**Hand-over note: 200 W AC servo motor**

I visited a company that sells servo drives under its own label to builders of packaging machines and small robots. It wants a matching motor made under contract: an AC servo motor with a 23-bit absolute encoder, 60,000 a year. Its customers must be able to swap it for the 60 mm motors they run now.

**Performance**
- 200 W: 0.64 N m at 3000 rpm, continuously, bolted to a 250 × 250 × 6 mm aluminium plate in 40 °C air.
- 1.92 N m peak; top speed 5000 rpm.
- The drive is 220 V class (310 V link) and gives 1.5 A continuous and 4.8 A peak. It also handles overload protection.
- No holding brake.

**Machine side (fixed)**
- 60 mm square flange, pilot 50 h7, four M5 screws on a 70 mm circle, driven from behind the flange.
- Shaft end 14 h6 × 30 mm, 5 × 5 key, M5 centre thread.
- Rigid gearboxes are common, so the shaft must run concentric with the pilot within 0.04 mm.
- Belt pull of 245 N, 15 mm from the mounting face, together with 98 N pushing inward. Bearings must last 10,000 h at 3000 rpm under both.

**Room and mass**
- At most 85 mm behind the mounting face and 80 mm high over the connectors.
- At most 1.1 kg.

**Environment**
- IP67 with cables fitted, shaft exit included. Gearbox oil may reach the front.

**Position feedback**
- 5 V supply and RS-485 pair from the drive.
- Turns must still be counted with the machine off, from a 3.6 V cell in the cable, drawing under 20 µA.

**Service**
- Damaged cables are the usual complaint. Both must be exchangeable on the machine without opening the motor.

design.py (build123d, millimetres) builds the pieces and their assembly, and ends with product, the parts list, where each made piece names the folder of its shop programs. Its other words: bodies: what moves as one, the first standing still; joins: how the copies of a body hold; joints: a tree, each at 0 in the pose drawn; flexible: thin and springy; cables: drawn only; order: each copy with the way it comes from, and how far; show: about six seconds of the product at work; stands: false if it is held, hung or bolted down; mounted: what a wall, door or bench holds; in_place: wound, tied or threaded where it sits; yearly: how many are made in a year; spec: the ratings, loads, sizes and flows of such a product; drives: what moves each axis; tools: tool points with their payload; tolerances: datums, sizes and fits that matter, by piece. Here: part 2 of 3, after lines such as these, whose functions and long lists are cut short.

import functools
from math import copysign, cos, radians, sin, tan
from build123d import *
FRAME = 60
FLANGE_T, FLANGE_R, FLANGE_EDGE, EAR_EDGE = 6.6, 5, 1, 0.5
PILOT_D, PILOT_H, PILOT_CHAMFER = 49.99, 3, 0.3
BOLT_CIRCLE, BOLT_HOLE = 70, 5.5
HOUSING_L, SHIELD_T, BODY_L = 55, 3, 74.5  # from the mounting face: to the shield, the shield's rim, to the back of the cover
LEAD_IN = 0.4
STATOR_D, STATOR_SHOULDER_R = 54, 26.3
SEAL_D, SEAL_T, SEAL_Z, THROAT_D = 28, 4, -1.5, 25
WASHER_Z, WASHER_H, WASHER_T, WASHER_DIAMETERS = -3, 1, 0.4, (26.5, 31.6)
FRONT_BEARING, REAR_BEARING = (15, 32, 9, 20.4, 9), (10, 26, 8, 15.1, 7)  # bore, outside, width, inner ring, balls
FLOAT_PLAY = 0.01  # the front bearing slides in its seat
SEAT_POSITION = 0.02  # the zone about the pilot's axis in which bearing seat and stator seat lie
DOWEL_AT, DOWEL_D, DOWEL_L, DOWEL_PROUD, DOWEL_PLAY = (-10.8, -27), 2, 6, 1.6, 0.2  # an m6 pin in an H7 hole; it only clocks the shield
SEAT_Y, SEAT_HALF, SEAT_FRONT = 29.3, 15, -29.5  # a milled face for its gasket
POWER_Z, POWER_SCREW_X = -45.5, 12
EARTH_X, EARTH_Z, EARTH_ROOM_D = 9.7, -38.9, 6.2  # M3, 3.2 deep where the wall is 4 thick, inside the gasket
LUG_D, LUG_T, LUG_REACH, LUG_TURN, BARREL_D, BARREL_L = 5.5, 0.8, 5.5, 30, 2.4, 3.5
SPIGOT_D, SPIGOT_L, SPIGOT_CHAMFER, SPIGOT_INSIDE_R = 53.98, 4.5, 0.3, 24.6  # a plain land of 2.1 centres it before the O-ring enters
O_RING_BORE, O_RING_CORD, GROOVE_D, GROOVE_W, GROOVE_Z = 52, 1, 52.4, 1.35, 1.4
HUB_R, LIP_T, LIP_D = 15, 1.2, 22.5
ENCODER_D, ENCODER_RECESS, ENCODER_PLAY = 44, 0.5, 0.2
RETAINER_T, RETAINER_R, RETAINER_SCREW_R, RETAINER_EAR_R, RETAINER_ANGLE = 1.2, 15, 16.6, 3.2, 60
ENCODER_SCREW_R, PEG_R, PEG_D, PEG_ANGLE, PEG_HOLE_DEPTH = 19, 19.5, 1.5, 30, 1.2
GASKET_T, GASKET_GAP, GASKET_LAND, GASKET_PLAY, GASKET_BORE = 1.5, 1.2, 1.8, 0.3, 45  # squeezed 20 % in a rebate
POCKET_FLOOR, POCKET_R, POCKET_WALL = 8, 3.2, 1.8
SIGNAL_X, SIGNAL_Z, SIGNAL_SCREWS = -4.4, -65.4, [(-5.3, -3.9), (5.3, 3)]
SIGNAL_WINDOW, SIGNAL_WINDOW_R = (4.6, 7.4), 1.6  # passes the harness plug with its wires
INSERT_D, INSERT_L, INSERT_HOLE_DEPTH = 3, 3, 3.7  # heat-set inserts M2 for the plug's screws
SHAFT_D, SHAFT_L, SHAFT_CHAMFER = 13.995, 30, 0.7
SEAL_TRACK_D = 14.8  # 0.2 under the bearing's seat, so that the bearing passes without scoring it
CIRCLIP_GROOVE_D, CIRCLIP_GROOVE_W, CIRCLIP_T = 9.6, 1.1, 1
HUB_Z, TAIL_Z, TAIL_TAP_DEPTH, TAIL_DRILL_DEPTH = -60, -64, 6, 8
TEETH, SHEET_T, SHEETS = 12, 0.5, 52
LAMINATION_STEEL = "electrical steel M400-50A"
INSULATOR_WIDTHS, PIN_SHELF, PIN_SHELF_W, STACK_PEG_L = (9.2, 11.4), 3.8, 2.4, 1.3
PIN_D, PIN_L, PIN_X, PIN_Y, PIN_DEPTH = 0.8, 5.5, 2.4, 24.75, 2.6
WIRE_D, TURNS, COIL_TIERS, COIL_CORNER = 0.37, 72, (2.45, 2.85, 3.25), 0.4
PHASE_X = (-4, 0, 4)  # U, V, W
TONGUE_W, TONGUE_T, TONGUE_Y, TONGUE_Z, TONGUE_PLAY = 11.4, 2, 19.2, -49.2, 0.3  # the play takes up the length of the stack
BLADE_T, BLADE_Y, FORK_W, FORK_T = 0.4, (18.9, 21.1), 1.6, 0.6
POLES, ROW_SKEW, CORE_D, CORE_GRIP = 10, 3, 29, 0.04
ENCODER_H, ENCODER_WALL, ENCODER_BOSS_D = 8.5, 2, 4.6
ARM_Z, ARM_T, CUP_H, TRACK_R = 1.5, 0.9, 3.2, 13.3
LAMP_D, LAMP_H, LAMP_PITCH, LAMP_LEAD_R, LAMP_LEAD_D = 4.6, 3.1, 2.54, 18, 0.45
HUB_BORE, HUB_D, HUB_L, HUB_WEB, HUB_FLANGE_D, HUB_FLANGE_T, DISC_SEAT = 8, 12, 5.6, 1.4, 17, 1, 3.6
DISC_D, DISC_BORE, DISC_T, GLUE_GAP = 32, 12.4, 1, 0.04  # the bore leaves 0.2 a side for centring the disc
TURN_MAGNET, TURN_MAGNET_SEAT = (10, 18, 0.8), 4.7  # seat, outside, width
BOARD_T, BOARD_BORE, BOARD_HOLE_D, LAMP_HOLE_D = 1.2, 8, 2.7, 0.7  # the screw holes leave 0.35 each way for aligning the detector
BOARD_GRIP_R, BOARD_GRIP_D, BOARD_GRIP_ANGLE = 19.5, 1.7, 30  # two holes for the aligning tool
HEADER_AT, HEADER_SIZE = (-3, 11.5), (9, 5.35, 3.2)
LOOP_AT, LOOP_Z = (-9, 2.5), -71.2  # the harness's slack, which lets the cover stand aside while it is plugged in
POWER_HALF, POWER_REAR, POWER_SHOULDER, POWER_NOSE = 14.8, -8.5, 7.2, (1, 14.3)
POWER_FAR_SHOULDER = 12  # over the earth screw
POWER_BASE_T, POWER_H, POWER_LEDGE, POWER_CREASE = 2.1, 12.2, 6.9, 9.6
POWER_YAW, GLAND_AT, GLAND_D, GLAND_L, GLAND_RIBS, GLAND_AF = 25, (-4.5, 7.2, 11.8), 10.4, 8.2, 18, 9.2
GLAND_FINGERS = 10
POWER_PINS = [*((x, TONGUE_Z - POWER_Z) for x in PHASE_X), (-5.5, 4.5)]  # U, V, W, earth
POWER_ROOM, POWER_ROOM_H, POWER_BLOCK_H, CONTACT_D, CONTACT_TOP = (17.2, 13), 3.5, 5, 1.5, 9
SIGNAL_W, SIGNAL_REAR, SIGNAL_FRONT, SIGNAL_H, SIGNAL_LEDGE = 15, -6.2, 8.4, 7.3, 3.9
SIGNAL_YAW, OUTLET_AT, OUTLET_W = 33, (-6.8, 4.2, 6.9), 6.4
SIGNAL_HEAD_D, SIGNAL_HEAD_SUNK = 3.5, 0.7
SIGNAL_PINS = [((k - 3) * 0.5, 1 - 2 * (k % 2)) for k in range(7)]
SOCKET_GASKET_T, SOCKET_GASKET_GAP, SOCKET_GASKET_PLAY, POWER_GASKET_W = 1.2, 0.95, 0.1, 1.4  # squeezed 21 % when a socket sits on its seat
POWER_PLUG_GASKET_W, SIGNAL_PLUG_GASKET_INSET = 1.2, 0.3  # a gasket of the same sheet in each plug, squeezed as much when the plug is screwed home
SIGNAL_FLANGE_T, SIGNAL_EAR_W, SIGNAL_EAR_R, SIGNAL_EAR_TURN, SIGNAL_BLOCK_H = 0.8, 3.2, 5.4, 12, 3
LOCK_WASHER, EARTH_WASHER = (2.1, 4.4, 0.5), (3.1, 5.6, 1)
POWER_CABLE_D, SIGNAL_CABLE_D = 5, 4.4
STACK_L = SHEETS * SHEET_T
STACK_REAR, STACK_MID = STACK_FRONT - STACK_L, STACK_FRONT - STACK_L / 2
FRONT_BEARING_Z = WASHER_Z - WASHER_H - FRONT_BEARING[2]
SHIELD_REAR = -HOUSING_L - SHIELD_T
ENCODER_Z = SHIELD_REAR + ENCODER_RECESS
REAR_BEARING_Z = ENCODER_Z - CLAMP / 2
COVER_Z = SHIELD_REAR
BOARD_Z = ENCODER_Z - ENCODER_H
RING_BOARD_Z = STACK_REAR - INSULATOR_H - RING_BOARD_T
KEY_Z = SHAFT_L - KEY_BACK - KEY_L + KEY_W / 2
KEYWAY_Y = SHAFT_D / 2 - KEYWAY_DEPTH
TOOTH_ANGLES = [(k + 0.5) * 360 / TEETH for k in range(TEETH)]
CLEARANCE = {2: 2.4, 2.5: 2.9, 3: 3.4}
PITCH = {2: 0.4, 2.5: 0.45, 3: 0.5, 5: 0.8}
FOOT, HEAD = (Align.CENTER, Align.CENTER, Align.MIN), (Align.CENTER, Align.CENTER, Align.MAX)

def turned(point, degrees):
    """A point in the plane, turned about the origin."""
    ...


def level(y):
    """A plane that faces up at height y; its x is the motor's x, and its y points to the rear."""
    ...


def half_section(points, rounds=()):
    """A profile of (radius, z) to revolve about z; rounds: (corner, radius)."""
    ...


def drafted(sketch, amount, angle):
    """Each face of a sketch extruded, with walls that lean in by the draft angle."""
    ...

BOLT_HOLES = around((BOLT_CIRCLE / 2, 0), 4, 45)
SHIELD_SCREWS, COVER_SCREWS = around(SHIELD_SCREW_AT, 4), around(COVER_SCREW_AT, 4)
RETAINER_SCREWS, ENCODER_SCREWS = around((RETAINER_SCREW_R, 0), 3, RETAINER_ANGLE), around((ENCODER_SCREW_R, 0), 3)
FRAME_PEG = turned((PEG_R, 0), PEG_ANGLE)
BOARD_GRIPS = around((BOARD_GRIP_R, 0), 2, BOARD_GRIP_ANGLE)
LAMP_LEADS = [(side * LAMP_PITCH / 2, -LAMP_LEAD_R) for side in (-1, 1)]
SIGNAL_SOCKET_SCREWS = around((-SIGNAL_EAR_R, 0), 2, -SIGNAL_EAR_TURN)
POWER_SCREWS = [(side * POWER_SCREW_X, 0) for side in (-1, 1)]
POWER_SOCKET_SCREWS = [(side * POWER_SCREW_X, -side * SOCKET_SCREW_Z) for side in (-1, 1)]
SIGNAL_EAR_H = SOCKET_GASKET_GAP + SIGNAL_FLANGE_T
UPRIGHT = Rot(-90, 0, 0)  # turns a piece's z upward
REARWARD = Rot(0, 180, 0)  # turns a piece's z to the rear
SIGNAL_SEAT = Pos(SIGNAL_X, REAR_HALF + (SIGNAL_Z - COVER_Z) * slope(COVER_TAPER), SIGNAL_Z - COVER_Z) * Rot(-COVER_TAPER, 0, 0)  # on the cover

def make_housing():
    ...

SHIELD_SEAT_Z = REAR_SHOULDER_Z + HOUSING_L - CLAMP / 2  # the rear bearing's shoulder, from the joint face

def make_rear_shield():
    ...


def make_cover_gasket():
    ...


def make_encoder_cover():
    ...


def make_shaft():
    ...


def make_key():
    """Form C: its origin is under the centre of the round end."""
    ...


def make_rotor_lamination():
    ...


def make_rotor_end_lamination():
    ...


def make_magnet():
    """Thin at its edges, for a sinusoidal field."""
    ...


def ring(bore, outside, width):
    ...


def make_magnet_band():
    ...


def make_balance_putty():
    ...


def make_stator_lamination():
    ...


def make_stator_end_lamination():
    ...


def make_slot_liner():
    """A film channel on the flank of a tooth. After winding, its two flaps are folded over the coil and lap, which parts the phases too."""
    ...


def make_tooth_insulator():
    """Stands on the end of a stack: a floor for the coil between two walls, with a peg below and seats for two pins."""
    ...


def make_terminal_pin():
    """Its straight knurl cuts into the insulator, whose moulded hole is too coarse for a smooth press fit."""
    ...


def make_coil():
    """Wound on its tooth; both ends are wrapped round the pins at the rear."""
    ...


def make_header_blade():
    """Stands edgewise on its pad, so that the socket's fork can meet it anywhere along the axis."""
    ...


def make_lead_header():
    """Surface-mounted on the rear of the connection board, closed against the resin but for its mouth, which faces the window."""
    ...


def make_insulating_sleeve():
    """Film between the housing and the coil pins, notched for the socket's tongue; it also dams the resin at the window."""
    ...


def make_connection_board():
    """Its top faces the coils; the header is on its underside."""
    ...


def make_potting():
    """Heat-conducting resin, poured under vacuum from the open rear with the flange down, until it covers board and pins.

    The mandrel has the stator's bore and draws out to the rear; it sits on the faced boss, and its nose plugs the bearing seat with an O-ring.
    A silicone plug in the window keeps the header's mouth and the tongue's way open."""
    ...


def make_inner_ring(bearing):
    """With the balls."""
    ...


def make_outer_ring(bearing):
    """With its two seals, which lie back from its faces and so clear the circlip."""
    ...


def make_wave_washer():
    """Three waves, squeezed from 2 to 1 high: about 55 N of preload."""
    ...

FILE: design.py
def make_shaft_seal():
    """Type TC. The sprung lip faces outward, so that water and gearbox oil press it onto the shaft; the second lip keeps grease behind it."""
    r, lip = SEAL_D / 2 + 0.05, SEAL_TRACK_D / 2 - 0.15
    with BuildPart() as seal:
        revolve(half_section([
            (r - 0.4, 0), (r, 0.6), (r, SEAL_T - 0.3), (r - 0.3, SEAL_T), (r - 1.4, SEAL_T), (r - 1.4, 1.4), (lip + 2.2, 1.4), (lip + 2.2, SEAL_T - 0.4),
            (lip + 0.8, SEAL_T - 0.4), (lip, SEAL_T - 1.2), (lip + 1, 1), (lip + 0.1, 0.4), (lip + 0.1, 0),
        ]), Axis.Z)
        # garter spring
        with Locations((0, 0, SEAL_T - 1.4)):
            Torus(lip + 2.1, 0.6)
    return seal.part


def make_o_ring():
    with BuildPart() as o_ring:
        Torus((O_RING_BORE + O_RING_CORD) / 2, O_RING_CORD / 2)
    return o_ring.part


def make_circlip():
    """DIN 471, for a 10 mm shaft."""
    with BuildPart() as clip:
        with BuildSketch():
            with Locations((0, -0.4)):
                Circle(CIRCLIP_GROOVE_D / 2 + 1.4)
            with Locations((0, 6.2)):
                RectangleRounded(7, 3.4, 1.3)
            Circle(CIRCLIP_GROOVE_D / 2, mode=Mode.SUBTRACT)
            Rectangle(1.2, 10, align=(Align.CENTER, Align.MIN), mode=Mode.SUBTRACT)
            with Locations((-2, 6.4), (2, 6.4)):
                Circle(0.75, mode=Mode.SUBTRACT)
        extrude(amount=CIRCLIP_T)
    return clip.part


def retainer_outline():
    with BuildSketch() as outline:
        Circle(RETAINER_R)
        with Locations(*RETAINER_SCREWS):
            Circle(RETAINER_EAR_R)
        fillet([v for v in outline.vertices() if len([e for e in outline.edges() if e.distance_to(v) < 1e-6 and abs(e.radius - RETAINER_R) < 1e-6]) == 1], 2)
    return outline.sketch


def make_bearing_retainer():
    with BuildPart() as retainer:
        with BuildSketch():
            add(retainer_outline())
            Circle(LIP_D / 2, mode=Mode.SUBTRACT)
            with Locations(*RETAINER_SCREWS):
                Circle(CLEARANCE[2.5] / 2, mode=Mode.SUBTRACT)
        extrude(amount=RETAINER_T)
    return retainer.part


# ---------------------------------------------------------------- encoder

def make_encoder_frame():
    """A ring that spaces the board from the shield, with an arm that holds the lamp under the code track."""
    with BuildPart() as frame:
        with BuildSketch(mode=Mode.PRIVATE) as wall:
            Circle(ENCODER_D / 2)
            with BuildSketch(mode=Mode.SUBTRACT) as room:
                Circle(ENCODER_D / 2 - ENCODER_WALL)
                with Locations(*ENCODER_SCREWS):
                    Circle(ENCODER_BOSS_D / 2, mode=Mode.SUBTRACT)
                with Locations(FRAME_PEG):
                    Circle(PEG_D / 2 + 0.5, mode=Mode.SUBTRACT)
                fillet([v for v in room.vertices() if abs(Vector(v).length - ENCODER_D / 2 + ENCODER_WALL) < 1e-6], 0.8)
        parting = Plane.XY.offset(-ARM_Z)
        extrude(parting * wall.sketch, ARM_Z)
        add(drafted(parting * wall.sketch, ARM_Z - ENCODER_H, 0.7))
        with Locations(*[(x, y, -ARM_Z) for x, y in ENCODER_SCREWS]):
            Cylinder(CLEARANCE[2] / 2 - 0.1, ARM_Z, align=FOOT, mode=Mode.SUBTRACT)
            Cone(CLEARANCE[2] / 2, CLEARANCE[2] / 2 - 0.1, ENCODER_H - ARM_Z, align=HEAD, mode=Mode.SUBTRACT)
        # arm and cup for the lamp
        with BuildSketch(parting):
            with Locations((0, -TRACK_R)):
                Circle(LAMP_D / 2 + 1)
                Rectangle(LAMP_D + 2, ENCODER_D / 2 - 1.2 - TRACK_R, align=(Align.CENTER, Align.MAX))
        extrude(amount=-CUP_H + 0.2)
        with BuildSketch(parting.offset(-ARM_T)):
            with Locations((0, -TRACK_R)):
                Circle(LAMP_D / 2 + GLUE_GAP)
                Rectangle(LAMP_PITCH + 1, LAMP_LEAD_R + 1 - TRACK_R, align=(Align.CENTER, Align.MAX))
        extrude(amount=-CUP_H, mode=Mode.SUBTRACT)
        # a peg that clocks it on the shield
        with Locations(FRAME_PEG):
            Cone(PEG_D / 2, PEG_D / 2 - 0.15, 1, align=FOOT)
    return frame.part


def hub_outside():
    """From the screw's face to the shaft's shoulder: (radius, z)."""
    magnet_r, r, flange_r = TURN_MAGNET[0] / 2, HUB_D / 2, HUB_FLANGE_D / 2
    return [(magnet_r - 0.3, HUB_L), (magnet_r, HUB_L - 0.3), (magnet_r, TURN_MAGNET_SEAT), (r, TURN_MAGNET_SEAT), (r, DISC_SEAT),
            (flange_r, DISC_SEAT), (flange_r, DISC_SEAT - HUB_FLANGE_T), (r, DISC_SEAT - HUB_FLANGE_T), (r, 0)]


def hub_bore():
    r = HUB_BORE / 2
    return [(r + 0.3, 0), (r, 0.3), (r, HUB_L - HUB_WEB), (CLEARANCE[3] / 2, HUB_L - HUB_WEB)]


def make_encoder_hub():
    """Ferritic stainless steel grows with heat much as the glass does: 1 um apart at the rim of the flange, at 70 K."""
    with BuildPart() as hub:
        revolve(half_section([*hub_outside(), *hub_bore(), (CLEARANCE[3] / 2, HUB_L)]), Axis.Z)
    return hub.part


def make_code_disc():
    return ring(DISC_BORE, DISC_D, DISC_T)


def make_turn_magnet():
    """One north and one south half on its face; about 25 mT reach the two latches behind the board."""
    return ring(TURN_MAGNET[0] + GLUE_GAP, *TURN_MAGNET[1:])


def make_encoder_lamp():
    """A lensed infrared LED; its two leads run out past the disc and back to the board."""
    reach, rise = LAMP_LEAD_R - TRACK_R, ENCODER_H - ARM_Z - ARM_T + BOARD_T + 0.8
    with BuildPart() as lamp:
        Cylinder(LAMP_D / 2, LAMP_H, align=FOOT)
        fillet(lamp.edges().group_by(Axis.Z)[-1], 1.2)
        for side in (-1, 1):
            with BuildLine() as lead:
                FilletPolyline((side * LAMP_PITCH / 2, 0, 0.5), (side * LAMP_PITCH / 2, -reach, 0.5), (side * LAMP_PITCH / 2, -reach, rise), radius=0.6)
            with BuildSketch(Plane(lead.wire() @ 0, z_dir=lead.wire() % 0)):
                Circle(LAMP_LEAD_D / 2)
            sweep(path=lead.wire())
    return lamp.part


def seen_from_rear(points):
    """Places on the encoder board, whose parts' side faces the rear."""
    return [(-x, y) for x, y in points]


def make_encoder_board():
    with BuildPart() as board:
        with BuildSketch():
            Circle(ENCODER_D / 2)
            Circle(BOARD_BORE / 2, mode=Mode.SUBTRACT)
            for places, d in ((ENCODER_SCREWS, BOARD_HOLE_D), (BOARD_GRIPS, BOARD_GRIP_D), (LAMP_LEADS, LAMP_HOLE_D)):
                with Locations(*seen_from_rear(places)):
                    Circle(d / 2, mode=Mode.SUBTRACT)
        extrude(amount=BOARD_T)
    return board.part


def make_detector():
    with BuildPart() as chip:
        Box(5, 5, 0.9, align=FOOT)
    return chip.part


def make_encoder_header():
    """Molex Pico-Clasp, seven ways, side entry; its mouth faces +y."""
    w, d, h = HEADER_SIZE
    with BuildPart() as header:
        Box(w, d, h, align=FOOT)
        with Locations((0, 1.2, h / 2 + 0.1)):
            Box(w - 1, d, h - 1, mode=Mode.SUBTRACT)
    return header.part


def make_harness_plug():
    w, d, h = HEADER_SIZE
    with BuildPart() as plug:
        with Locations((0, 1.2, h / 2 + 0.1)):
            Box(w - 1, d, h - 1)
        with Locations((0, d / 2 + 0.9, h / 2 + 0.1)):
            Box(w, 1.8, h - 0.4)
    return plug.part


# ---------------------------------------------------------------- sockets and plugs; y is up from their seats

def power_outline(rear_corner, inset=0):
    """The plan of the power plug: square to the motor, with a nose that carries the slanted outlet."""
    half, rear = POWER_HALF - inset, POWER_REAR + inset
    with BuildSketch() as outline:
        Polygon((-half + rear_corner, -rear), (-half, -rear - rear_corner), (-half, -POWER_SHOULDER), (POWER_NOSE[0], -POWER_NOSE[1]),
                (half, -POWER_FAR_SHOULDER), (half, -rear - rear_corner), (half - rear_corner, -rear), align=None)
        fillet(outline.vertices(), 0.7)
    return outline.sketch


def power_screw_holes(height):
    with BuildPart() as holes:
        with BuildSketch(level(0)):
            with Locations(*POWER_SCREWS):
                Circle(1.1)
        extrude(amount=height)
    return holes.part


def power_block(grow, height):
    """The room under the power socket, with its bay for the earth screw, or what runs parallel to it."""
    with BuildPart() as block:
        with BuildSketch(level(0)):
            with Locations((0, -0.7)):
                RectangleRounded(*POWER_ROOM, 2.5)
            with Locations(Pos(EARTH_X, POWER_Z - EARTH_Z) * Rot(0, 0, -LUG_TURN) * Pos(-LUG_REACH / 2, 0)):
                SlotCenterToCenter(LUG_REACH, EARTH_ROOM_D)
            if grow:
                offset(amount=grow)
        extrude(amount=height)
    return block.part


def make_power_gasket():
    with BuildPart() as gasket:
        add(power_block(POWER_GASKET_W, SOCKET_GASKET_T))
        add(power_block(0, SOCKET_GASKET_T), mode=Mode.SUBTRACT)
    return gasket.part


def make_power_plug_gasket():
    """Seals on the rim of the socket's block, round the contacts and the shaft of the earth screw."""
    outside = 1 - SOCKET_GASKET_PLAY
    with BuildPart() as gasket:
        add(power_block(outside, SOCKET_GASKET_T))
        add(power_block(outside - POWER_PLUG_GASKET_W, SOCKET_GASKET_T), mode=Mode.SUBTRACT)
    return gasket.part


def make_power_socket():
    """It holds the earth lug by its barrel; the earth screw is driven through a shaft that the plug covers and seals."""
    tongue_z = TONGUE_Z - POWER_Z
    with BuildPart() as socket:
        add(power_block(1, POWER_BLOCK_H))
        extrude(level(0) * power_outline(0.8), POWER_BASE_T)
        add([power_block(0, POWER_ROOM_H), power_block(POWER_GASKET_W + SOCKET_GASKET_PLAY, SOCKET_GASKET_GAP), power_screw_holes(POWER_BASE_T)], mode=Mode.SUBTRACT)
        with Locations(*[Pos(x, POWER_BASE_T, z) * UPRIGHT for x, z in POWER_SOCKET_SCREWS]):
            CounterSinkHole(1.1, 2.25, POWER_BASE_T, 90)
        # shaft for the earth screw, and a clip for the lug
        with Locations(LUG_PLACE * UPRIGHT):
            Cylinder(EARTH_ROOM_D / 2, POWER_BLOCK_H, align=FOOT, mode=Mode.SUBTRACT)
        with Locations(LUG_PLACE * Pos(-LUG_REACH, POWER_ROOM_H, 0) * UPRIGHT):
            Box(2, BARREL_D + 1.2, POWER_ROOM_H - 0.6, align=HEAD)
        with Locations(LUG_PLACE * BARREL_PLACE):
            Cylinder(BARREL_D / 2, BARREL_L, mode=Mode.SUBTRACT)
        # tongue, slit for the header's blades
        with Locations(Pos(0, TONGUE_Y - SEAT_Y, tongue_z) * UPRIGHT):
            Box(TONGUE_W, TONGUE_T, SEAT_Y - TONGUE_Y + POWER_ROOM_H, align=FOOT)
        chamfer(socket.edges().group_by(Axis.Y)[0], LEAD_IN)
        with Locations(*[Pos(x, TONGUE_Y - SEAT_Y, tongue_z) * UPRIGHT for x in PHASE_X]):
            Box(BLADE_T + 2 * TONGUE_PLAY, TONGUE_T, BLADE_Y[1] - TONGUE_Y + 0.2, align=FOOT, mode=Mode.SUBTRACT)
            Box(FORK_W, FORK_T, SEAT_Y - TONGUE_Y + POWER_ROOM_H, align=FOOT, mode=Mode.SUBTRACT)
        with Locations(*[Pos(x, POWER_ROOM_H, z) * UPRIGHT for x, z in POWER_PINS]):
            Cylinder(CONTACT_D / 2, POWER_H, align=FOOT, mode=Mode.SUBTRACT)
    return socket.part


def make_power_contact():
    """A pin for the plug above, and a fork for the header's blade below."""
    tip = TONGUE_Y - SEAT_Y + LEAD_IN
    with BuildPart() as contact:
        with Locations((0, 0, POWER_ROOM_H)):
            add(make_contact(CONTACT_D, CONTACT_TOP - POWER_ROOM_H))
        with Locations((0, 0, tip)):
            Box(FORK_W, FORK_T, POWER_ROOM_H - tip, align=FOOT)
            Box(BLADE_T - 0.06, FORK_T, 5, align=FOOT, mode=Mode.SUBTRACT)
    return contact.part


def make_contact(d, length):
    with BuildPart() as contact:
        Cylinder(d / 2, length, align=FOOT)
        fillet(contact.edges().group_by(Axis.Z)[-1], d / 3)
    return contact.part


GLAND_PLACE = Pos(*GLAND_AT) * Rot(0, -POWER_YAW, 0)
OUTLET_PLACE = Pos(*OUTLET_AT) * Rot(0, -SIGNAL_YAW, 0)
LUG_PLACE = Pos(EARTH_X, 0, EARTH_Z - POWER_Z) * Rot(0, -LUG_TURN, 0)
BARREL_PLACE = Pos(-LUG_REACH, BARREL_D / 2 + 0.1, 0) * Rot(0, 90, 0)


def make_power_plug():
    with BuildPart() as plug:
        extrude(level(POWER_BASE_T) * power_outline(4.5, 0.5), POWER_CREASE - POWER_BASE_T)
        with BuildSketch(level(POWER_CREASE)):
            add(power_outline(4.5, 0.5))
        with BuildSketch(level(POWER_H)):
            add(power_outline(3.5, 2))
        loft(ruled=True)
        fillet(plug.edges().group_by(Axis.Y)[-1], 0.6)
        with BuildSketch(level(POWER_LEDGE)):
            with Locations((-POWER_SCREW_X - 1.6, 0), (POWER_SCREW_X + 1.6, 0)):
                RectangleRounded(8, 6.6, 2.2)
        extrude(amount=POWER_H, mode=Mode.SUBTRACT)
        with Locations(GLAND_PLACE):
            Cylinder(GLAND_D / 2 - 0.6, 3, align=HEAD)
            Cylinder(4, GLAND_L - 2, align=FOOT)
        # the fingers that the nut closes on the cable
        with BuildSketch(Plane(GLAND_PLACE).offset(GLAND_L - 2)):
            Circle(3.2)
            with PolarLocations(3, GLAND_FINGERS):
                Rectangle(2, 0.4, mode=Mode.SUBTRACT)
        extrude(amount=1.4)
        with Locations(GLAND_PLACE * Pos(0, 0, -2)):
            Cylinder(POWER_CABLE_D / 2, GLAND_L + 2, align=FOOT, mode=Mode.SUBTRACT)
        add([power_block(1, POWER_BLOCK_H + SOCKET_GASKET_GAP), power_screw_holes(POWER_H)], mode=Mode.SUBTRACT)
        with Locations(*[Pos(x, 0, z) * UPRIGHT for x, z in POWER_PINS]):
            Cylinder(CONTACT_D / 2, CONTACT_TOP + 1, align=FOOT, mode=Mode.SUBTRACT)
    return plug.part


def make_gland_nut():
    """A ribbed collar, a plain band and a hexagon."""
    r, ribbed, band = GLAND_D / 2, GLAND_L / 2, 0.9
    with BuildPart() as nut:
        revolve(half_section([(0, 0), (r - 0.4, 0), (r, 0.4), (r, GLAND_L - 0.6), (r - 0.8, GLAND_L), (0, GLAND_L)]), Axis.Z)
        with BuildSketch():
            with PolarLocations(r + 0.1, GLAND_RIBS, 180 / GLAND_RIBS):
                Circle(0.55)
        extrude(amount=ribbed, mode=Mode.SUBTRACT)
        with BuildSketch(Plane.XY.offset(ribbed + band)):
            Circle(r + 1)
            RegularPolygon(GLAND_AF / 2, 6, major_radius=False, rotation=30, mode=Mode.SUBTRACT)
        extrude(amount=GLAND_L, mode=Mode.SUBTRACT)
        revolve(half_section([(0, 0), (4, 0), (4, GLAND_L - 2), (3.2, GLAND_L - 2), (3.2, GLAND_L - 1), (3.5, GLAND_L), (0, GLAND_L)]), Axis.Z, mode=Mode.SUBTRACT)
    return nut.part


def make_earth_lug():
    """Lies flat under its screw, with its barrel toward -x."""
    with BuildPart() as lug:
        with BuildSketch(level(0)):
            Circle(LUG_D / 2)
            Rectangle(LUG_REACH - BARREL_L / 2 + 0.5, 1.8, align=(Align.MAX, Align.CENTER))
            Circle(3.2 / 2, mode=Mode.SUBTRACT)
        extrude(amount=LUG_T)
        with Locations(BARREL_PLACE):
            Cylinder(BARREL_D / 2, BARREL_L)
            Cylinder(0.7, BARREL_L, mode=Mode.SUBTRACT)
    return lug.part


def signal_flange(start, height, grow=0):
    with BuildPart() as flange:
        with BuildSketch(level(start)):
            RectangleRounded(SIGNAL_WINDOW[0] + 2.4 + grow, SIGNAL_WINDOW[1] + 2.8 + grow, 2.4)
        extrude(amount=height)
    return flange.part


def signal_block(start, height):
    with BuildPart() as block:
        with BuildSketch(level(start)):
            RectangleRounded(SIGNAL_WINDOW[0] - 0.2, SIGNAL_WINDOW[1] - 0.3, SIGNAL_WINDOW_R)
        extrude(amount=height)
    return block.part


def signal_ears(height, grow=0):
    with BuildPart() as ears:
        with BuildSketch(level(0)):
            SlotCenterToCenter(2 * SIGNAL_EAR_R, SIGNAL_EAR_W + grow, rotation=SIGNAL_EAR_TURN)
        extrude(amount=height)
    return ears.part


def make_signal_gasket():
    with BuildPart() as gasket:
        add(signal_flange(0, SOCKET_GASKET_T))
        add(signal_block(0, SOCKET_GASKET_T), mode=Mode.SUBTRACT)
    return gasket.part


def make_signal_plug_gasket():
    """Seals on the socket's flange, round its block."""
    with BuildPart() as gasket:
        add(signal_flange(0, SOCKET_GASKET_T, -2 * SIGNAL_PLUG_GASKET_INSET))
        add(signal_block(0, SOCKET_GASKET_T), mode=Mode.SUBTRACT)
    return gasket.part


def make_signal_socket():
    """Its two ears sit on the cover, and so set the gasket's squeeze."""
    with BuildPart() as socket:
        add(signal_ears(SIGNAL_EAR_H))
        add(signal_flange(0, SOCKET_GASKET_GAP, 2 * SOCKET_GASKET_PLAY), mode=Mode.SUBTRACT)
        add([signal_flange(SOCKET_GASKET_GAP, SIGNAL_FLANGE_T), signal_block(-1, SIGNAL_BLOCK_H + 1)])
        with Locations(*[Pos(x, 0, z) * UPRIGHT for x, z in SIGNAL_SOCKET_SCREWS]):
            Cylinder(0.9, SIGNAL_EAR_H, align=FOOT, mode=Mode.SUBTRACT)
        with Locations(*[Pos(x, -1, z) * UPRIGHT for x, z in SIGNAL_PINS]):
            Cylinder(0.3, SIGNAL_H, align=FOOT, mode=Mode.SUBTRACT)
    return socket.part


def make_signal_plug():
    half = SIGNAL_W / 2
    with BuildPart() as plug:
        with BuildSketch(level(0)) as outline:
            Polygon((-half, -SIGNAL_REAR), (-half, -2), (-2.5, -SIGNAL_FRONT + 2), (1, -SIGNAL_FRONT), (half, -SIGNAL_FRONT), (half, -SIGNAL_REAR), align=None)
            fillet(outline.vertices(), 1)
        extrude(amount=SIGNAL_H)
        fillet(plug.edges().group_by(Axis.Y)[-1], 0.8)
        # ledges with rounded edges, in which the heads of the two screws lie half sunk
        with BuildPart(mode=Mode.PRIVATE) as base:
            extrude(outline.sketch, SIGNAL_LEDGE)
            fillet(base.edges().group_by(Axis.Y)[-1], 0.4)
        with BuildPart(mode=Mode.SUBTRACT):
            with BuildSketch(level(SIGNAL_LEDGE - 1)):
                for x, z in SIGNAL_SCREWS:
                    with Locations((x + copysign(3, x), -z - copysign(3, z))):
                        RectangleRounded(10.4, 10.4, 2.2)
            extrude(amount=SIGNAL_H)
            add(base.part, mode=Mode.SUBTRACT)
        with Locations(*[Pos(x, SIGNAL_LEDGE, z) * UPRIGHT for x, z in SIGNAL_SCREWS]):
            CounterBoreHole(2.2 / 2, SIGNAL_HEAD_D / 2 + 0.1, SIGNAL_HEAD_SUNK, SIGNAL_LEDGE)
        # slanted outlet with a round top
        with BuildSketch(Plane(OUTLET_PLACE)):
            Circle(OUTLET_W / 2)
            Rectangle(OUTLET_W, OUTLET_AT[1], align=(Align.CENTER, Align.MAX))
        extrude(amount=-6.5)
        with Locations(OUTLET_PLACE):
            Cylinder(SIGNAL_CABLE_D / 2, 3, align=HEAD, mode=Mode.SUBTRACT)
            Cone(SIGNAL_CABLE_D / 2, SIGNAL_CABLE_D / 2 + 0.4, 0.4, align=HEAD, mode=Mode.SUBTRACT)
        # room for the socket, the gasket and the heads of the socket's screws
        add([signal_flange(0, SIGNAL_EAR_H + SOCKET_GASKET_GAP, 0.4), signal_ears(SIGNAL_EAR_H, 0.2), signal_block(0, SIGNAL_BLOCK_H)], mode=Mode.SUBTRACT)
        with Locations(*[Pos(x, SIGNAL_EAR_H, z) * UPRIGHT for x, z in SIGNAL_SOCKET_SCREWS]):
            Cylinder(SIGNAL_EAR_W / 2 + 0.1, 1.5, align=FOOT, mode=Mode.SUBTRACT)
        with Locations(*[Pos(x, 0, z) * UPRIGHT for x, z in SIGNAL_PINS]):
            Cylinder(0.3, 4.8, align=FOOT, mode=Mode.SUBTRACT)
    return plug.part


# ---------------------------------------------------------------- screws and pins

def make_screw(d, length, head_d, head_h, crown, key=None, point=None, knurl=0):
    """The head stands on z = 0; key: its hexagon socket, else a cross recess; point: the length of a tapping screw's tip; knurl: grooves round the head."""
    tip = [(0.1 * d, -length), (d / 2, point - length)] if point else [(0.38 * d, -length), (d / 2, 0.12 * d - length)]
    with BuildPart() as screw:
        revolve(half_section([(0, -length), *tip, (d / 2, 0), (head_d / 2, 0), (head_d / 2, head_h), (0, head_h)], [((head_d / 2, head_h), crown)]), Axis.Z)
        with BuildSketch(Plane.XY.offset(head_h)):
            if key:
                RegularPolygon(key / 2, 6, major_radius=False)
            else:
                Rectangle(0.55 * head_d, 0.12 * head_d)
                Rectangle(0.12 * head_d, 0.55 * head_d)
        extrude(amount=-0.55 * head_h, mode=Mode.SUBTRACT)
        if knurl:
            with PolarLocations(head_d / 2, knurl):
                with Locations((0, 0, 0.3)):
                    Box(0.12, 0.12, head_h, rotation=(0, 0, 45), align=FOOT, mode=Mode.SUBTRACT)
    return screw.part


def make_countersunk_screw(d, length, head_d, key):
    """The top of its head lies at z = 0."""
    with BuildPart() as screw:
        revolve(half_section([(0, -length), (0.38 * d, -length), (d / 2, 0.12 * d - length), (d / 2, (d - head_d) / 2), (head_d / 2, 0), (0, 0)]), Axis.Z)
        with BuildSketch():
            RegularPolygon(key / 2, 6, major_radius=False)
        extrude(amount=-0.4 * d, mode=Mode.SUBTRACT)
    return screw.part


def make_lock_washer(bore, outside, thickness):
    """Split, and pressed flat."""
    with BuildPart() as washer:
        add(ring(bore, outside, thickness))
        Box(0.3, outside, thickness, align=(Align.CENTER, Align.MIN, Align.MIN), mode=Mode.SUBTRACT)
    return washer.part


def make_insert():
    with BuildPart() as insert:
        Cylinder(INSERT_D / 2, INSERT_L, align=HEAD)
        Hole(2 / 2)
    return insert.part


def make_dowel():
    with BuildPart() as dowel:
        Cylinder(DOWEL_D / 2, DOWEL_L, align=FOOT)
        chamfer(dowel.edges().filter_by(GeomType.CIRCLE), 0.2)
    return dowel.part


# ---------------------------------------------------------------- the motor, lying on its flat with the shaft along +x

MOTOR = Location(Plane((0, 0, FRAME / 2), x_dir=(0, 1, 0), z_dir=(1, 0, 0)))
POWER = MOTOR * Pos(0, SEAT_Y, POWER_Z)
SIGNAL = MOTOR * Pos(0, 0, COVER_Z) * SIGNAL_SEAT
EARTH = POWER * LUG_PLACE
BOARD = MOTOR * Pos(0, 0, BOARD_Z) * REARWARD
HEADER = BOARD * Pos(*seen_from_rear([HEADER_AT])[0], BOARD_T) * Rot(0, 0, 180)
WASHER_SEATS = [POWER * Pos(x, POWER_LEDGE, z) * UPRIGHT for x, z in POWER_SCREWS]
TOOTH = [MOTOR * Rot(0, 0, a) * Pos(0, 0, STACK_MID) for a in TOOTH_ANGLES]
ENDS = (Rot(0, 0, 0), REARWARD)
ROWS = (ROW_SKEW / 2, -ROW_SKEW / 2)
PACKS = [MOTOR * Pos(0, 0, STACK_MID) * Rot(0, 0, skew) * end for skew, end in zip(ROWS, ENDS)]  # the rotor's two halves, back to back


def along(z, x=0, y=0):
    return MOTOR * Pos(x, y, z)


if __name__ == "__main__":
    stator_lamination, rotor_lamination, magnet, putty = make_stator_lamination(), make_rotor_lamination(), make_magnet(), make_balance_putty()
    stator_end, rotor_end, blade, insert = make_stator_end_lamination(), make_rotor_end_lamination(), make_header_blade(), make_insert()
    liner, insulator, coil, terminal_pin = make_slot_liner(), make_tooth_insulator(), make_coil(), make_terminal_pin()
    shield_screw, cover_screw = make_screw(2.5, 8, 4.5, 2.5, 0.25, key=2), make_screw(2, 12, 3.8, 2, 0.2, key=1.5, knurl=28)
    retainer_screw, encoder_screw = make_screw(2.5, 6, 4.7, 1.4, 1.2, key=1.5), make_screw(2, 14, 4, 1.6, 0.9)

    power_screw, signal_screw = make_screw(2, 10, 4, 1.6, 0.9), make_screw(2, 6, SIGNAL_HEAD_D, 1.3, 0.9)
    power_socket_screw, signal_socket_screw = make_countersunk_screw(2, 5, 4.48, 1.3), make_screw(1.6, 6, 3, 1.3, 0.6, point=1.3)
    power_contact, signal_contact, lock_washer = make_power_contact(), make_contact(0.6, 6.3), make_lock_washer(*LOCK_WASHER)
    assembly = Compound(children=[
        MOTOR * make_housing(),  # Housing-1
        along(-HOUSING_L) * make_rear_shield(),  # Rear shield-1
        along(SHIELD_REAR - GASKET_T) * make_cover_gasket(),  # Cover gasket-1
        along(COVER_Z) * make_encoder_cover(),  # Encoder cover-1
        along(-HOUSING_L - DOWEL_PROUD, *DOWEL_AT) * make_dowel(),  # Shield dowel-1
        along(-HOUSING_L + GROOVE_Z) * make_o_ring(),  # Shield O-ring-1
        *[along(SHIELD_REAR, x, y) * REARWARD * shield_screw for x, y in SHIELD_SCREWS],  # Shield screw
        *[along(COVER_Z - POCKET_FLOOR, x, y) * REARWARD * cover_screw for x, y in COVER_SCREWS],  # Cover screw
        *[tooth * Pos(0, 0, k * SHEET_T - STACK_L / 2) * stator_lamination for tooth in TOOTH for k in range(SHEETS - 1)],  # Stator lamination
        *[tooth * Pos(0, 0, STACK_L / 2 - SHEET_T) * stator_end for tooth in TOOTH],  # Stator end lamination
        *[tooth * end * liner for tooth in TOOTH for end in ENDS],  # Slot liner
        *[tooth * end * Pos(0, 0, STACK_L / 2) * insulator for tooth in TOOTH for end in ENDS],  # Tooth insulator
        *[tooth * REARWARD * Pos(side * PIN_X, PIN_Y, STACK_L / 2 + PIN_SHELF - PIN_DEPTH) * terminal_pin for tooth in TOOTH for side in (-1, 1)],  # Terminal pin
        *[tooth * coil for tooth in TOOTH],  # Coil
        along(RING_BOARD_Z) * make_connection_board(),  # Connection board-1
        MOTOR * make_lead_header(),  # Lead header-1
        *[along(0, x) * blade for x in PHASE_X],  # Lead header blade
        MOTOR * make_insulating_sleeve(),  # Insulating sleeve-1
        MOTOR * make_potting(),  # Potting-1
        MOTOR * make_shaft(),  # Shaft-1
        along(KEY_Z, 0, KEYWAY_Y) * UPRIGHT * make_key(),  # Key-1
        *[pack * Pos(0, 0, k * SHEET_T) * rotor_lamination for pack in PACKS for k in range(SHEETS // 2 - 1)],  # Rotor lamination
        *[pack * Pos(0, 0, STACK_L / 2 - SHEET_T) * rotor_end for pack in PACKS],  # Rotor end lamination
        *[along(STACK_MID - row * STACK_L / 2) * Rot(0, 0, skew + k * 360 / POLES) * magnet for row, skew in enumerate(ROWS) for k in range(POLES)],  # Magnet
        along(STACK_REAR) * make_magnet_band(),  # Magnet band-1
        *[along(STACK_MID) * end * Pos(0, 0, STACK_L / 2) * putty for end in ENDS],  # Balance putty
        along(FRONT_BEARING_Z) * make_inner_ring(FRONT_BEARING),  # Front bearing inner ring-1
        along(FRONT_BEARING_Z) * make_outer_ring(FRONT_BEARING),  # Front bearing outer ring-1
        along(REAR_BEARING_Z) * make_inner_ring(REAR_BEARING),  # Rear bearing inner ring-1
        along(REAR_BEARING_Z) * make_outer_ring(REAR_BEARING),  # Rear bearing outer ring-1
        along(WASHER_Z - WASHER_H) * make_wave_washer(),  # Wave washer-1
        along(SEAL_Z) * make_shaft_seal(),  # Shaft seal-1
        along(REAR_BEARING_Z - CIRCLIP_T) * make_circlip(),  # Circlip-1
        along(ENCODER_Z - RETAINER_T) * make_bearing_retainer(),  # Bearing retainer-1
        *[along(ENCODER_Z - RETAINER_T, x, y) * REARWARD * retainer_screw for x, y in RETAINER_SCREWS],  # Retainer screw
        along(ENCODER_Z) * make_encoder_frame(),  # Encoder frame-1
        along(ENCODER_Z - ARM_Z - ARM_T, 0, -TRACK_R) * REARWARD * make_encoder_lamp(),  # Encoder lamp-1
        along(HUB_Z) * REARWARD * make_encoder_hub(),  # Encoder hub-1
        along(HUB_Z - DISC_SEAT - DISC_T) * make_code_disc(),  # Code disc-1
        along(HUB_Z - TURN_MAGNET_SEAT) * REARWARD * make_turn_magnet(),  # Turn magnet-1
        along(HUB_Z - HUB_L) * REARWARD * make_screw(3, 6, 5.7, 1.65, 1.4, key=2),  # Hub screw-1
        BOARD * make_encoder_board(),  # Encoder board-1
        along(BOARD_Z, 0, -TRACK_R) * make_detector(),  # Detector-1
        HEADER * make_encoder_header(),  # Encoder header-1
        HEADER * make_harness_plug(),  # Harness plug-1
        *[along(BOARD_Z - BOARD_T, x, y) * REARWARD * encoder_screw for x, y in ENCODER_SCREWS],  # Encoder screw
        EARTH * make_earth_lug(),  # Earth lug-1
        *[seat * lock_washer for seat in WASHER_SEATS],  # Lock washer
        EARTH * Pos(0, LUG_T, 0) * UPRIGHT * make_lock_washer(*EARTH_WASHER),  # Earth lock washer-1
        EARTH * Pos(0, LUG_T + EARTH_WASHER[2], 0) * UPRIGHT * make_screw(3, 5, 5.6, 2.4, 1.3),  # Earth screw-1
        POWER * make_power_gasket(),  # Power gasket-1
        POWER * make_power_socket(),  # Power socket-1
        *[POWER * Pos(x, 0, z) * UPRIGHT * power_contact for x, z in POWER_PINS[:3]],  # Power contact
        POWER * Pos(POWER_PINS[3][0], 0.6, POWER_PINS[3][1]) * UPRIGHT * make_contact(CONTACT_D, CONTACT_TOP + 0.4),  # Earth contact-1
        *[POWER * Pos(x, POWER_BASE_T, z) * UPRIGHT * power_socket_screw for x, z in POWER_SOCKET_SCREWS],  # Power socket screw
        POWER * make_power_plug(),  # Power plug-1
        POWER * Pos(0, POWER_BLOCK_H, 0) * make_power_plug_gasket(),  # Power plug gasket-1
        POWER * GLAND_PLACE * make_gland_nut(),  # Gland nut-1
        *[seat * Pos(0, 0, LOCK_WASHER[2]) * power_screw for seat in WASHER_SEATS],  # Power plug screw
        SIGNAL * make_signal_gasket(),  # Encoder socket gasket-1
        SIGNAL * make_signal_socket(),  # Encoder socket-1
        *[SIGNAL * Pos(x, -1.5, z) * UPRIGHT * signal_contact for x, z in SIGNAL_PINS],  # Encoder contact
        *[SIGNAL * Pos(x, SIGNAL_EAR_H, z) * UPRIGHT * signal_socket_screw for x, z in SIGNAL_SOCKET_SCREWS],  # Encoder socket screw
        SIGNAL * make_signal_plug(),  # Encoder plug-1
        SIGNAL * Pos(0, SIGNAL_EAR_H, 0) * make_signal_plug_gasket(),  # Encoder plug gasket-1
        *[SIGNAL * Pos(x, 0, z) * UPRIGHT * insert for x, z in SIGNAL_SCREWS],  # Cover insert
        *[SIGNAL * Pos(x, SIGNAL_LEDGE - SIGNAL_HEAD_SUNK, z) * UPRIGHT * signal_screw for x, z in SIGNAL_SCREWS],  # Encoder plug screw
    ])


def copies(name, count, first=1):
    return [f"{name}-{k}" for k in range(first, first + count)]


def spot(place, point, way):
    """A point of a cable, and the way it runs there, given in a placed frame."""
    origin = (place * Pos(*point)).position
    return ["frame", list(origin), list(((place * Pos(*point) * Pos(*way)).position - origin).normalized())]


FORWARD, BACK, UP, DOWN = [1, 0, 0], [-1, 0, 0], [0, 0, 1], [0, 0, -1]
SIGNAL_UP = spot(SIGNAL, (0, 0, 0), (0, 1, 0))[2]
STACKS = [[*copies("Stator lamination", SHEETS - 1, 1 + k * (SHEETS - 1)), f"Stator end lamination-{k + 1}"] for k in range(TEETH)]  # each from the rear to the front
CORES = [[*copies("Rotor lamination", SHEETS // 2 - 1, 1 + k * (SHEETS // 2 - 1)), f"Rotor end lamination-{k + 1}"] for k in range(2)]  # each from the middle outward
BLADES = copies("Lead header blade", 3)
MAGNETS = copies("Magnet", 2 * POLES)


def put(names, way, travel):
    return {"put": [names] if isinstance(names, str) else names, "from": way, "travel": travel}


def with_washer(screw, washer, travel):
    """A screw that comes with its captive lock washer."""
    group = screw.lower() + " with washer"
    return [{"group": group, "steps": [{"put": [screw]}, put(washer, DOWN, travel)]}, put("@" + group, UP, travel)]


def interlocks(pack):
    """The die presses the pegs of each sheet into the sheet before it."""
    return [[a, b, "press"] for a, b in zip(pack, pack[1:])]


def stacking(pack, way):
    """These steps take place in the stamping die, which delivers the pack as one part."""
    return [{"put": pack[-1:]}, *[put(sheet, way, 3) for sheet in pack[-2::-1]]]


def tooth_joins(k):
    """The potting resin bonds all that is wound on a pack."""
    stack, pins = STACKS[k], copies("Terminal pin", 2, 2 * k + 1)
    front, rear = copies("Tooth insulator", 2, 2 * k + 1)
    return [
        *interlocks(stack), ["Potting-1", f"Coil-{k + 1}", "glue"], [front, stack[-1], "glue"], [rear, stack[0], "glue"],
        *[[f"Coil-{k + 1}", piece, "glue"] for piece in (front, rear, *copies("Slot liner", 2, 2 * k + 1))],
        *[join for pin in pins for join in ([pin, rear, "press"], [pin, f"Coil-{k + 1}", "solder"], [pin, "Connection board-1", "solder"])],
    ]


def tooth_steps(k):
    side = spot(TOOTH[k], (0, 0, 0), (1, 0, 0))[2]
    return [
        *stacking(STACKS[k], BACK),
        put(f"Tooth insulator-{2 * k + 1}", FORWARD, 8), put(f"Tooth insulator-{2 * k + 2}", BACK, 8),
        put(f"Slot liner-{2 * k + 1}", side, 10), put(f"Slot liner-{2 * k + 2}", [-v for v in side], 10),
        put(copies("Terminal pin", 2, 2 * k + 1), BACK, 8), {"put": [f"Coil-{k + 1}"], "in_place": "wound"},
    ]


# Supply rails
# - Motor: U, V and W from the drive's inverter, 220 V class (310 V link), 1.5 A rated and 4.8 A peak. Power cable 4 x 0.5 mm2, power plug,
#   contacts 1 to 3, whose forks grip the blades of the lead header, connection board, twelve coils in star. Fuse, overload trip and safe torque
#   off are the drive's; there is no brake.
# - Protective earth: power cable, contact 4, which stands 1 mm higher and so makes first, earth lead, lug on an M3 screw of its own in the housing.
#   Lead and lug come fitted in the socket.
# - Encoder: 5 V, 0.15 A from the drive. Encoder cable, contacts 2 and 3, harness, header J1, a diode against swapped leads; behind it the board
#   makes 3.3 V for lamp, detector and chips. The RS-485 pair returns on contacts 4 and 5, and the screen is on contact 1.
# - Turn count: 3.6 V from a cell in the encoder cable, on contacts 6 and 7, through 470 ohm and a diode that the 5 V rail holds shut. Two TMR
#   latches, 90 degrees apart over the turn magnet, are always on and follow 1 kHz (6000 rpm is 100 Hz); the controller's low-power timer counts
#   their edges while it sleeps: about 12 uA in all. A divider lets it measure the cell, and warn the drive at 3.1 V.
# Heat: rated load loses 45 W. On a 250 x 250 x 6 aluminium plate at 40 C, housing and encoder reach 95 C, magnets 100 C and coils 120 C.
HARNESS_Z = -BOARD_T - HEADER_SIZE[2] / 2 - 0.1 + BOARD_Z


def harness_wire(k):
    """Down from the header, round a loop of slack under the back of the cover, and up to contact k + 1."""
    x, (contact_x, contact_z) = HEADER_AT[0] + 3 - k, SIGNAL_PINS[k]
    r = x - LOOP_AT[0]
    return [
        spot(MOTOR, (x, HEADER_AT[1] - HEADER_SIZE[1] / 2 - 1.8, HARNESS_Z), (0, -1, 0)), spot(MOTOR, (x, LOOP_AT[1], LOOP_Z), (0, -1, 0)),
        spot(MOTOR, (LOOP_AT[0], LOOP_AT[1] - r, LOOP_Z), (-1, 0, 0)), spot(MOTOR, (LOOP_AT[0] - r, LOOP_AT[1], LOOP_Z), (0, 1, 0)),
        spot(MOTOR, (SIGNAL_X + 1.3 * contact_x, ENCODER_D / 2 - 3, LOOP_Z + 0.3), (0.1, 1, 0.25)), spot(SIGNAL, (contact_x, -1.5, contact_z), (0, 1, 0)),
    ]


CABLES = [
    {"d": POWER_CABLE_D, "finish": "black rubber", "through": [
        spot(POWER * GLAND_PLACE, (0, 0, 0), (0, 0, 1)), spot(POWER * GLAND_PLACE, (0, 0, GLAND_L), (0, 0.08, 1)),
        spot(MOTOR, (-13, 41.3, -15.3), (-0.4, 0.7, 1)), spot(MOTOR, (-15.3, 47, -9), (-0.35, 1, 1))]},
    {"d": SIGNAL_CABLE_D, "finish": "black rubber", "through": [
        spot(SIGNAL * OUTLET_PLACE, (0, 0, -3), (0, 0, 1)), spot(SIGNAL * OUTLET_PLACE, (0, 0, 0), (0, 0.05, 1)),
        spot(MOTOR, (-20.5, 39.3, -45.2), (-0.5, 0.58, 1)), spot(MOTOR, (-24.5, 45.3, -36.7), (-0.4, 0.8, 1))]},
    {"d": 1.4, "finish": "#9acd32 plastic", "through": [
        spot(POWER, (POWER_PINS[3][0], 1.3, POWER_PINS[3][1]), (1, 0, -0.5)),
        spot(EARTH * BARREL_PLACE, (0, 0, -BARREL_L / 2), (0, 0, 1)), spot(EARTH * BARREL_PLACE, (0, 0, 0), (0, 0, 1))]},
    *[{"d": 0.6, "finish": colour + " plastic", "through": harness_wire(k)} for k, colour in enumerate(("grey", "red", "black", "blue", "yellow", "brown", "white"))],
]

POWER_SOCKET, POWER_PLUG = "flange socket with plug-in tongue and earth lug M3, 4 contacts, 250 V 6 A, IP67", "angled plug with cable gland and face gasket, 4 contacts, 250 V 6 A, IP67"
FRONT_BEARING_NAME, REAR_BEARING_NAME = "sealed deep-groove ball bearing 6002-2RZ C3, 15 x 32 x 9", "sealed deep-groove ball bearing 6000-2RZ P5 C3, 10 x 26 x 8"
SIGNAL_SOCKET, SIGNAL_PLUG = "flange socket, 7 contacts, 30 V 1 A, IP67", "angled plug with cable seal and face gasket, 7 contacts, 30 V 1 A, IP67"
LEAD_HEADER = "surface-mount blade header for potting, side entry, 3 ways at 4 mm, 300 V 6 A, 150 C"
product = {
    "name": "AC servo motor, 200 W, 60 mm flange, 23-bit encoder",
    "yearly": 60000,
    "pieces": {
        "Housing": {"folder": "housing", "material": "aluminium A380", "finish": "aluminium"},  # A380 stands for ADC12
        "Rear shield": {"folder": "rear_shield", "material": "aluminium A380", "finish": "aluminium"},  # ADC12 too
        "Encoder cover": {"folder": "encoder_cover", "material": "PBT-GF30 V0", "finish": "black plastic"},
        "Cover gasket": {"folder": "cover_gasket", "material": "rubber NBR", "finish": "black rubber"},
        "Shaft": {"folder": "shaft", "material": "steel C45", "finish": "steel"},
        "Key": {"folder": "key", "material": "steel C45", "finish": "steel"},
        # The strip of all four laminations comes with its insulating coat, class C5, on both faces.
        "Stator lamination": {"folder": "stator_lamination", "material": LAMINATION_STEEL, "finish": "steel"},
        "Stator end lamination": {"folder": "stator_end_lamination", "material": LAMINATION_STEEL, "finish": "steel"},
        "Rotor lamination": {"folder": "rotor_lamination", "material": LAMINATION_STEEL, "finish": "steel"},
        "Rotor end lamination": {"folder": "rotor_end_lamination", "material": LAMINATION_STEEL, "finish": "steel"},
        "Tooth insulator": {"folder": "tooth_insulator", "material": "PBT-GF30 V0", "finish": "#e6dfc8 plastic"},
        "Connection board": {"folder": "connection_board", "material": "FR4", "finish": "green plastic"},
        "Bearing retainer": {"folder": "bearing_retainer", "material": "spring steel", "finish": "steel"},
        "Encoder frame": {"folder": "encoder_frame", "material": "PPS-GF40", "finish": "black plastic"},
        "Encoder hub": {"folder": "encoder_hub", "material": "stainless steel 430", "finish": "steel"},
        "Encoder board": {"folder": "encoder_board", "material": "FR4", "finish": "green plastic"},
        "Coil": {"bought": f"enamelled copper wire {WIRE_D} mm, grade 2, class 180, {TURNS} turns", "material": "copper", "finish": "copper", "grams": 5.5},
        "Slot liner": {"bought": "creased slot liner of polyester film 0.2, class F", "material": "PET", "finish": "white plastic", "grams": 0.13},
        "Insulating sleeve": {"bought": "notched sleeve of polyester film 0.2, class F", "material": "PET", "finish": "white plastic", "grams": 0.4},
        "Potting": {"bought": "heat-conducting epoxy potting resin, 1.9 g/cm3", "finish": "#55606b plastic", "grams": 26},
        "Lead header": {"bought": LEAD_HEADER, "material": "PPS-GF40", "finish": "#e6dfc8 plastic", "grams": 0.25},
        "Lead header blade": {"bought": LEAD_HEADER, "material": "brass C260", "finish": "tin", "grams": 0.03},
        "Terminal pin": {"bought": "solder pin 0.8 x 5.5 with a knurled shank 0.92, tinned brass", "material": "brass C260", "finish": "tin", "grams": 0.02},
        "Magnet": {"bought": "sintered NdFeB arc magnet N42SH, nickel plated", "finish": "nickel", "grams": 1.9},
        "Magnet band": {"bought": "aramid banding cord with epoxy", "finish": "#c9a227 plastic", "grams": 0.6},
        "Balance putty": {"bought": "two-part epoxy balancing putty", "finish": "blue plastic", "grams": 0.08},
        "Front bearing inner ring": {"bought": FRONT_BEARING_NAME, "material": "bearing steel 100Cr6", "finish": "steel", "grams": 15},
        "Front bearing outer ring": {"bought": FRONT_BEARING_NAME, "material": "bearing steel 100Cr6", "finish": "steel", "grams": 16},
        "Rear bearing inner ring": {"bought": REAR_BEARING_NAME, "material": "bearing steel 100Cr6", "finish": "steel", "grams": 9},
        "Rear bearing outer ring": {"bought": REAR_BEARING_NAME, "material": "bearing steel 100Cr6", "finish": "steel", "grams": 10},
        "Wave washer": {"bought": "bearing preload wave washer 26.5 x 31.6 x 0.4, free height 2", "material": "spring steel", "finish": "blackened steel", "grams": 0.73, "flexible": True},
        "Circlip": {"bought": "circlip DIN 471 10 x 1", "material": "spring steel", "finish": "blackened steel", "grams": 0.4, "flexible": True},
        "Shaft seal": {"bought": "radial shaft seal TC 15 x 28 x 4, FKM", "material": "rubber FKM", "finish": "black rubber", "grams": 3.5},
        "Shield O-ring": {"bought": "ORING 52x1"},
        "Shield dowel": {"bought": "ISO2338 2x6"},
        # Machine screws without a lock washer come with a thread-locking patch.
        "Shield screw": {"bought": "ISO4762 M2.5x8"},
        "Cover screw": {"bought": "ISO4762 M2x12", "finish": "blackened steel"},
        "Retainer screw": {"bought": "ISO7380 M2.5x6"},
        "Hub screw": {"bought": "ISO7380 M3x6"},
        "Encoder screw": {"bought": "ISO7045 M2x14"},
        "Earth screw": {"bought": "ISO7045 M3x5"},
        "Earth lock washer": {"bought": "spring lock washer DIN 7980 3, captive on its screw", "material": "spring steel", "finish": "zinc steel", "grams": 0.12},
        "Power socket screw": {"bought": "ISO10642 M2x5"},
        "Power plug screw": {"bought": "ISO7045 M2x10"},
        "Lock washer": {"bought": "spring lock washer DIN 127 B2, captive on its screw", "material": "spring steel", "finish": "zinc steel", "grams": 0.04},
        "Encoder socket screw": {"bought": "TAPPING 1.6x6"},
        "Encoder plug screw": {"bought": "pan head screw JIS B 1111 M2 x 6", "material": "steel", "finish": "zinc steel", "grams": 0.2,
                               "threads": [{"male": True, "d": 2, "pitch": PITCH[2], "from": [0, 0, 0], "to": [0, 0, -6]}]},
        "Cover insert": {"bought": "INSERT M2x3"},
        "Code disc": {"bought": "chrome-on-glass nonius code disc 32 x 12.4 x 1, 1024 lines", "material": "glass", "finish": "clear", "grams": 1.7},
        "Turn magnet": {"bought": "bonded NdFeB ring magnet 18 x 10 x 0.8, two poles on its face, 150 C", "finish": "dark grey plastic", "grams": 0.85},
        "Encoder lamp": {"bought": "infrared LED 850 nm with collimating lens, 1.5 V 20 mA, 125 C", "finish": "clear", "grams": 0.1},
        "Detector": {"bought": "optical nonius encoder chip, QFN32 5 x 5, 3.3 V 10 mA, 125 C", "finish": "black plastic", "grams": 0.06},
        "Encoder header": {"bought": "Molex Pico-Clasp 202396-0707 header, 7 ways, 50 V 1 A, 105 C", "finish": "#e6dfc8 plastic", "grams": 0.15},
        "Harness plug": {"bought": "Molex Pico-Clasp keyed plug, 7 ways, 50 V 1 A, 105 C", "finish": "white plastic", "grams": 0.1},
        "Earth lug": {"bought": POWER_SOCKET, "material": "copper", "finish": "tin", "grams": 0.25},
        "Power gasket": {"bought": "gasket of the power socket, NBR 1.2", "material": "rubber NBR", "finish": "black rubber", "grams": 0.1},
        "Power socket": {"bought": POWER_SOCKET, "material": "PA6-GF30 V0", "finish": "black plastic", "grams": 2},
        "Power contact": {"bought": POWER_SOCKET, "material": "phosphor bronze", "finish": "brass", "grams": 0.19},
        "Earth contact": {"bought": POWER_SOCKET, "material": "brass C360", "finish": "brass", "grams": 0.14},
        "Power plug": {"bought": POWER_PLUG, "material": "PA6-GF30 V0", "finish": "black plastic", "grams": 6},
        "Power plug gasket": {"bought": POWER_PLUG, "material": "rubber NBR", "finish": "black rubber", "grams": 0.13},
        "Gland nut": {"bought": POWER_PLUG, "material": "PA6-GF30 V0", "finish": "black plastic", "grams": 0.5},
        "Encoder socket gasket": {"bought": "gasket of the encoder socket, NBR 1.2", "material": "rubber NBR", "finish": "black rubber", "grams": 0.03},
        "Encoder socket": {"bought": SIGNAL_SOCKET, "material": "PA6-GF30", "finish": "black plastic", "grams": 0.2},
        "Encoder contact": {"bought": SIGNAL_SOCKET, "material": "brass C360", "finish": "brass", "grams": 0.02},
        "Encoder plug": {"bought": SIGNAL_PLUG, "material": "PA6-GF30", "finish": "black plastic", "grams": 2},
        "Encoder plug gasket": {"bought": SIGNAL_PLUG, "material": "rubber NBR", "finish": "black rubber", "grams": 0.04},
    },
    "bodies": {
        "frame": ["Housing-1"],
        "rotor": ["Shaft-1", "Key-1", *CORES[0], *CORES[1], *MAGNETS, "Magnet band-1", *copies("Balance putty", 2), "Front bearing inner ring-1", "Rear bearing inner ring-1",
                  "Circlip-1", "Encoder hub-1", "Code disc-1", "Turn magnet-1", "Hub screw-1"],
    },
    "joins": [
        *[join for k in range(TEETH) for join in tooth_joins(k)],
        [STACKS[0][SHEETS // 2], "Housing-1", "press"],
        *interlocks(CORES[0]), *interlocks(CORES[1]),
        *[[sheet, "Shaft-1", "press"] for sheet in CORES[0][:-3] + CORES[1]],  # on the knurl; the three foremost sheets lie over the undercut
        *[[name, CORES[k // POLES][SHEETS // 4], "glue"] for k, name in enumerate(MAGNETS)],  # each is bonded to all 26 sheets of its row
        *[["Magnet band-1", name, "glue"] for name in MAGNETS],
        ["Potting-1", "Housing-1", "glue"], ["Potting-1", "Insulating sleeve-1", "glue"], ["Potting-1", "Connection board-1", "glue"], ["Potting-1", "Lead header-1", "glue"],
        *[[name, "Connection board-1", "solder"] for name in BLADES],
        ["Balance putty-1", CORES[0][-1], "glue"], ["Balance putty-2", CORES[1][-1], "glue"],
        ["Cover gasket-1", "Encoder cover-1", "press"], *[[name, "Encoder cover-1", "press"] for name in copies("Cover insert", 2)],
        ["Key-1", "Shaft-1", "press"],  # tight between the flanks of its keyway, not all round
        ["Shield dowel-1", "Housing-1", "press"],  # a light drive fit; the shield's blind hole shuts it in
        ["Front bearing inner ring-1", "Shaft-1", "press"], ["Rear bearing inner ring-1", "Shaft-1", "press"],
        ["Circlip-1", "Shaft-1", "snap"], ["Shaft seal-1", "Housing-1", "press"],
        ["Code disc-1", "Encoder hub-1", "glue"], ["Turn magnet-1", "Encoder hub-1", "glue"],
        ["Encoder lamp-1", "Encoder frame-1", "glue"], ["Encoder lamp-1", "Encoder board-1", "solder"],
        ["Detector-1", "Encoder board-1", "solder"], ["Encoder header-1", "Encoder board-1", "solder"],
        ["Harness plug-1", "Encoder header-1", "press"],
    ],
    "joints": [{"name": "shaft", "type": "hinge", "on": "frame", "moves": "rotor", "at": [0, 0, FRAME / 2], "axis": FORWARD}],
    # 288 turns a phase: 7 ohm and 13 mH between leads. With the magnets at 100 C they give 29 V per 1000 rpm, and at the shaft, after 0.045 N m
    # for seal, bearings and iron, 0.65 N m at 1.5 A and 1.96 N m at 4.8 A. 5000 rpm is 30000 degrees a second.
    "drives": [{"joint": "shaft", "by": [STACKS[0][SHEETS // 4], "Magnet-11"], "rated": 0.64, "peak": 1.92, "speed": 30000, "brake": False}],
    "tools": [{"on": "Shaft-1", "at": [SHAFT_L / 2, 0, FRAME / 2], "payload_kg": 25}],  # a bare motor has no payload; this is its rated radial load of 245 N
    # The fits that centre the shaft in the pilot and the rotor in the stator: pilot 50 h7, floating seat, stator seat, spigot and located seat.
    "tolerances": {
        "Housing": {"datums": [[*turned((BOLT_CIRCLE / 2 - BOLT_HOLE, 0), 45), 0], [PILOT_D / 2, 0, PILOT_H / 2], [*BOLT_HOLES[0], -FLANGE_T / 2]], "features": [
            {"at": [PILOT_D / 2, 0, PILOT_H / 2], "size": [-0.015, 0.01]},
            {"at": [(FRONT_BEARING[1] + FLOAT_PLAY) / 2, 0, FRONT_BEARING_Z + FRONT_BEARING[2] / 2], "size": "JS6", "position": SEAT_POSITION},
            {"at": [STATOR_D / 2, 0, STACK_MID], "size": "JS7", "position": SEAT_POSITION}]},
        "Rear shield": {"features": [
            {"at": [SPIGOT_D / 2, 0, SPIGOT_L - 1], "size": "js6"},
            {"at": [REAR_BEARING[1] / 2, 0, SHIELD_SEAT_Z - REAR_BEARING[2] / 2], "size": "JS7"}]},
    },
    "cables": CABLES,
    "order": [
        {"put": ["Housing-1"]},
        {"group": "stator", "steps": [
            # Each wound tooth slides into the dovetails of its neighbours.
            *[step for k in range(TEETH) for step in ({"group": f"tooth {k + 1}", "steps": tooth_steps(k)}, put(f"@tooth {k + 1}", BACK, 42))],
            {"group": "star board", "steps": [{"put": ["Connection board-1"]}, put(["Lead header-1", *BLADES], BACK, 6)]}, put("@star board", BACK, 8),
        ]},
        # The housing is heated to 170 C, and a key through the window clocks the header while it cools.
        put("@stator", BACK, 48), put("Insulating sleeve-1", BACK, 16), {"put": ["Potting-1"], "in_place": "poured"},
        {"group": "power inlet", "steps": [{"put": ["Power socket-1", *copies("Power contact", 3), "Earth contact-1", "Earth lug-1"]}, put("Power gasket-1", DOWN, 14)]},
        put("@power inlet", UP, 14), put(copies("Power socket screw", 2), UP, 10), *with_washer("Earth screw-1", "Earth lock washer-1", 12),
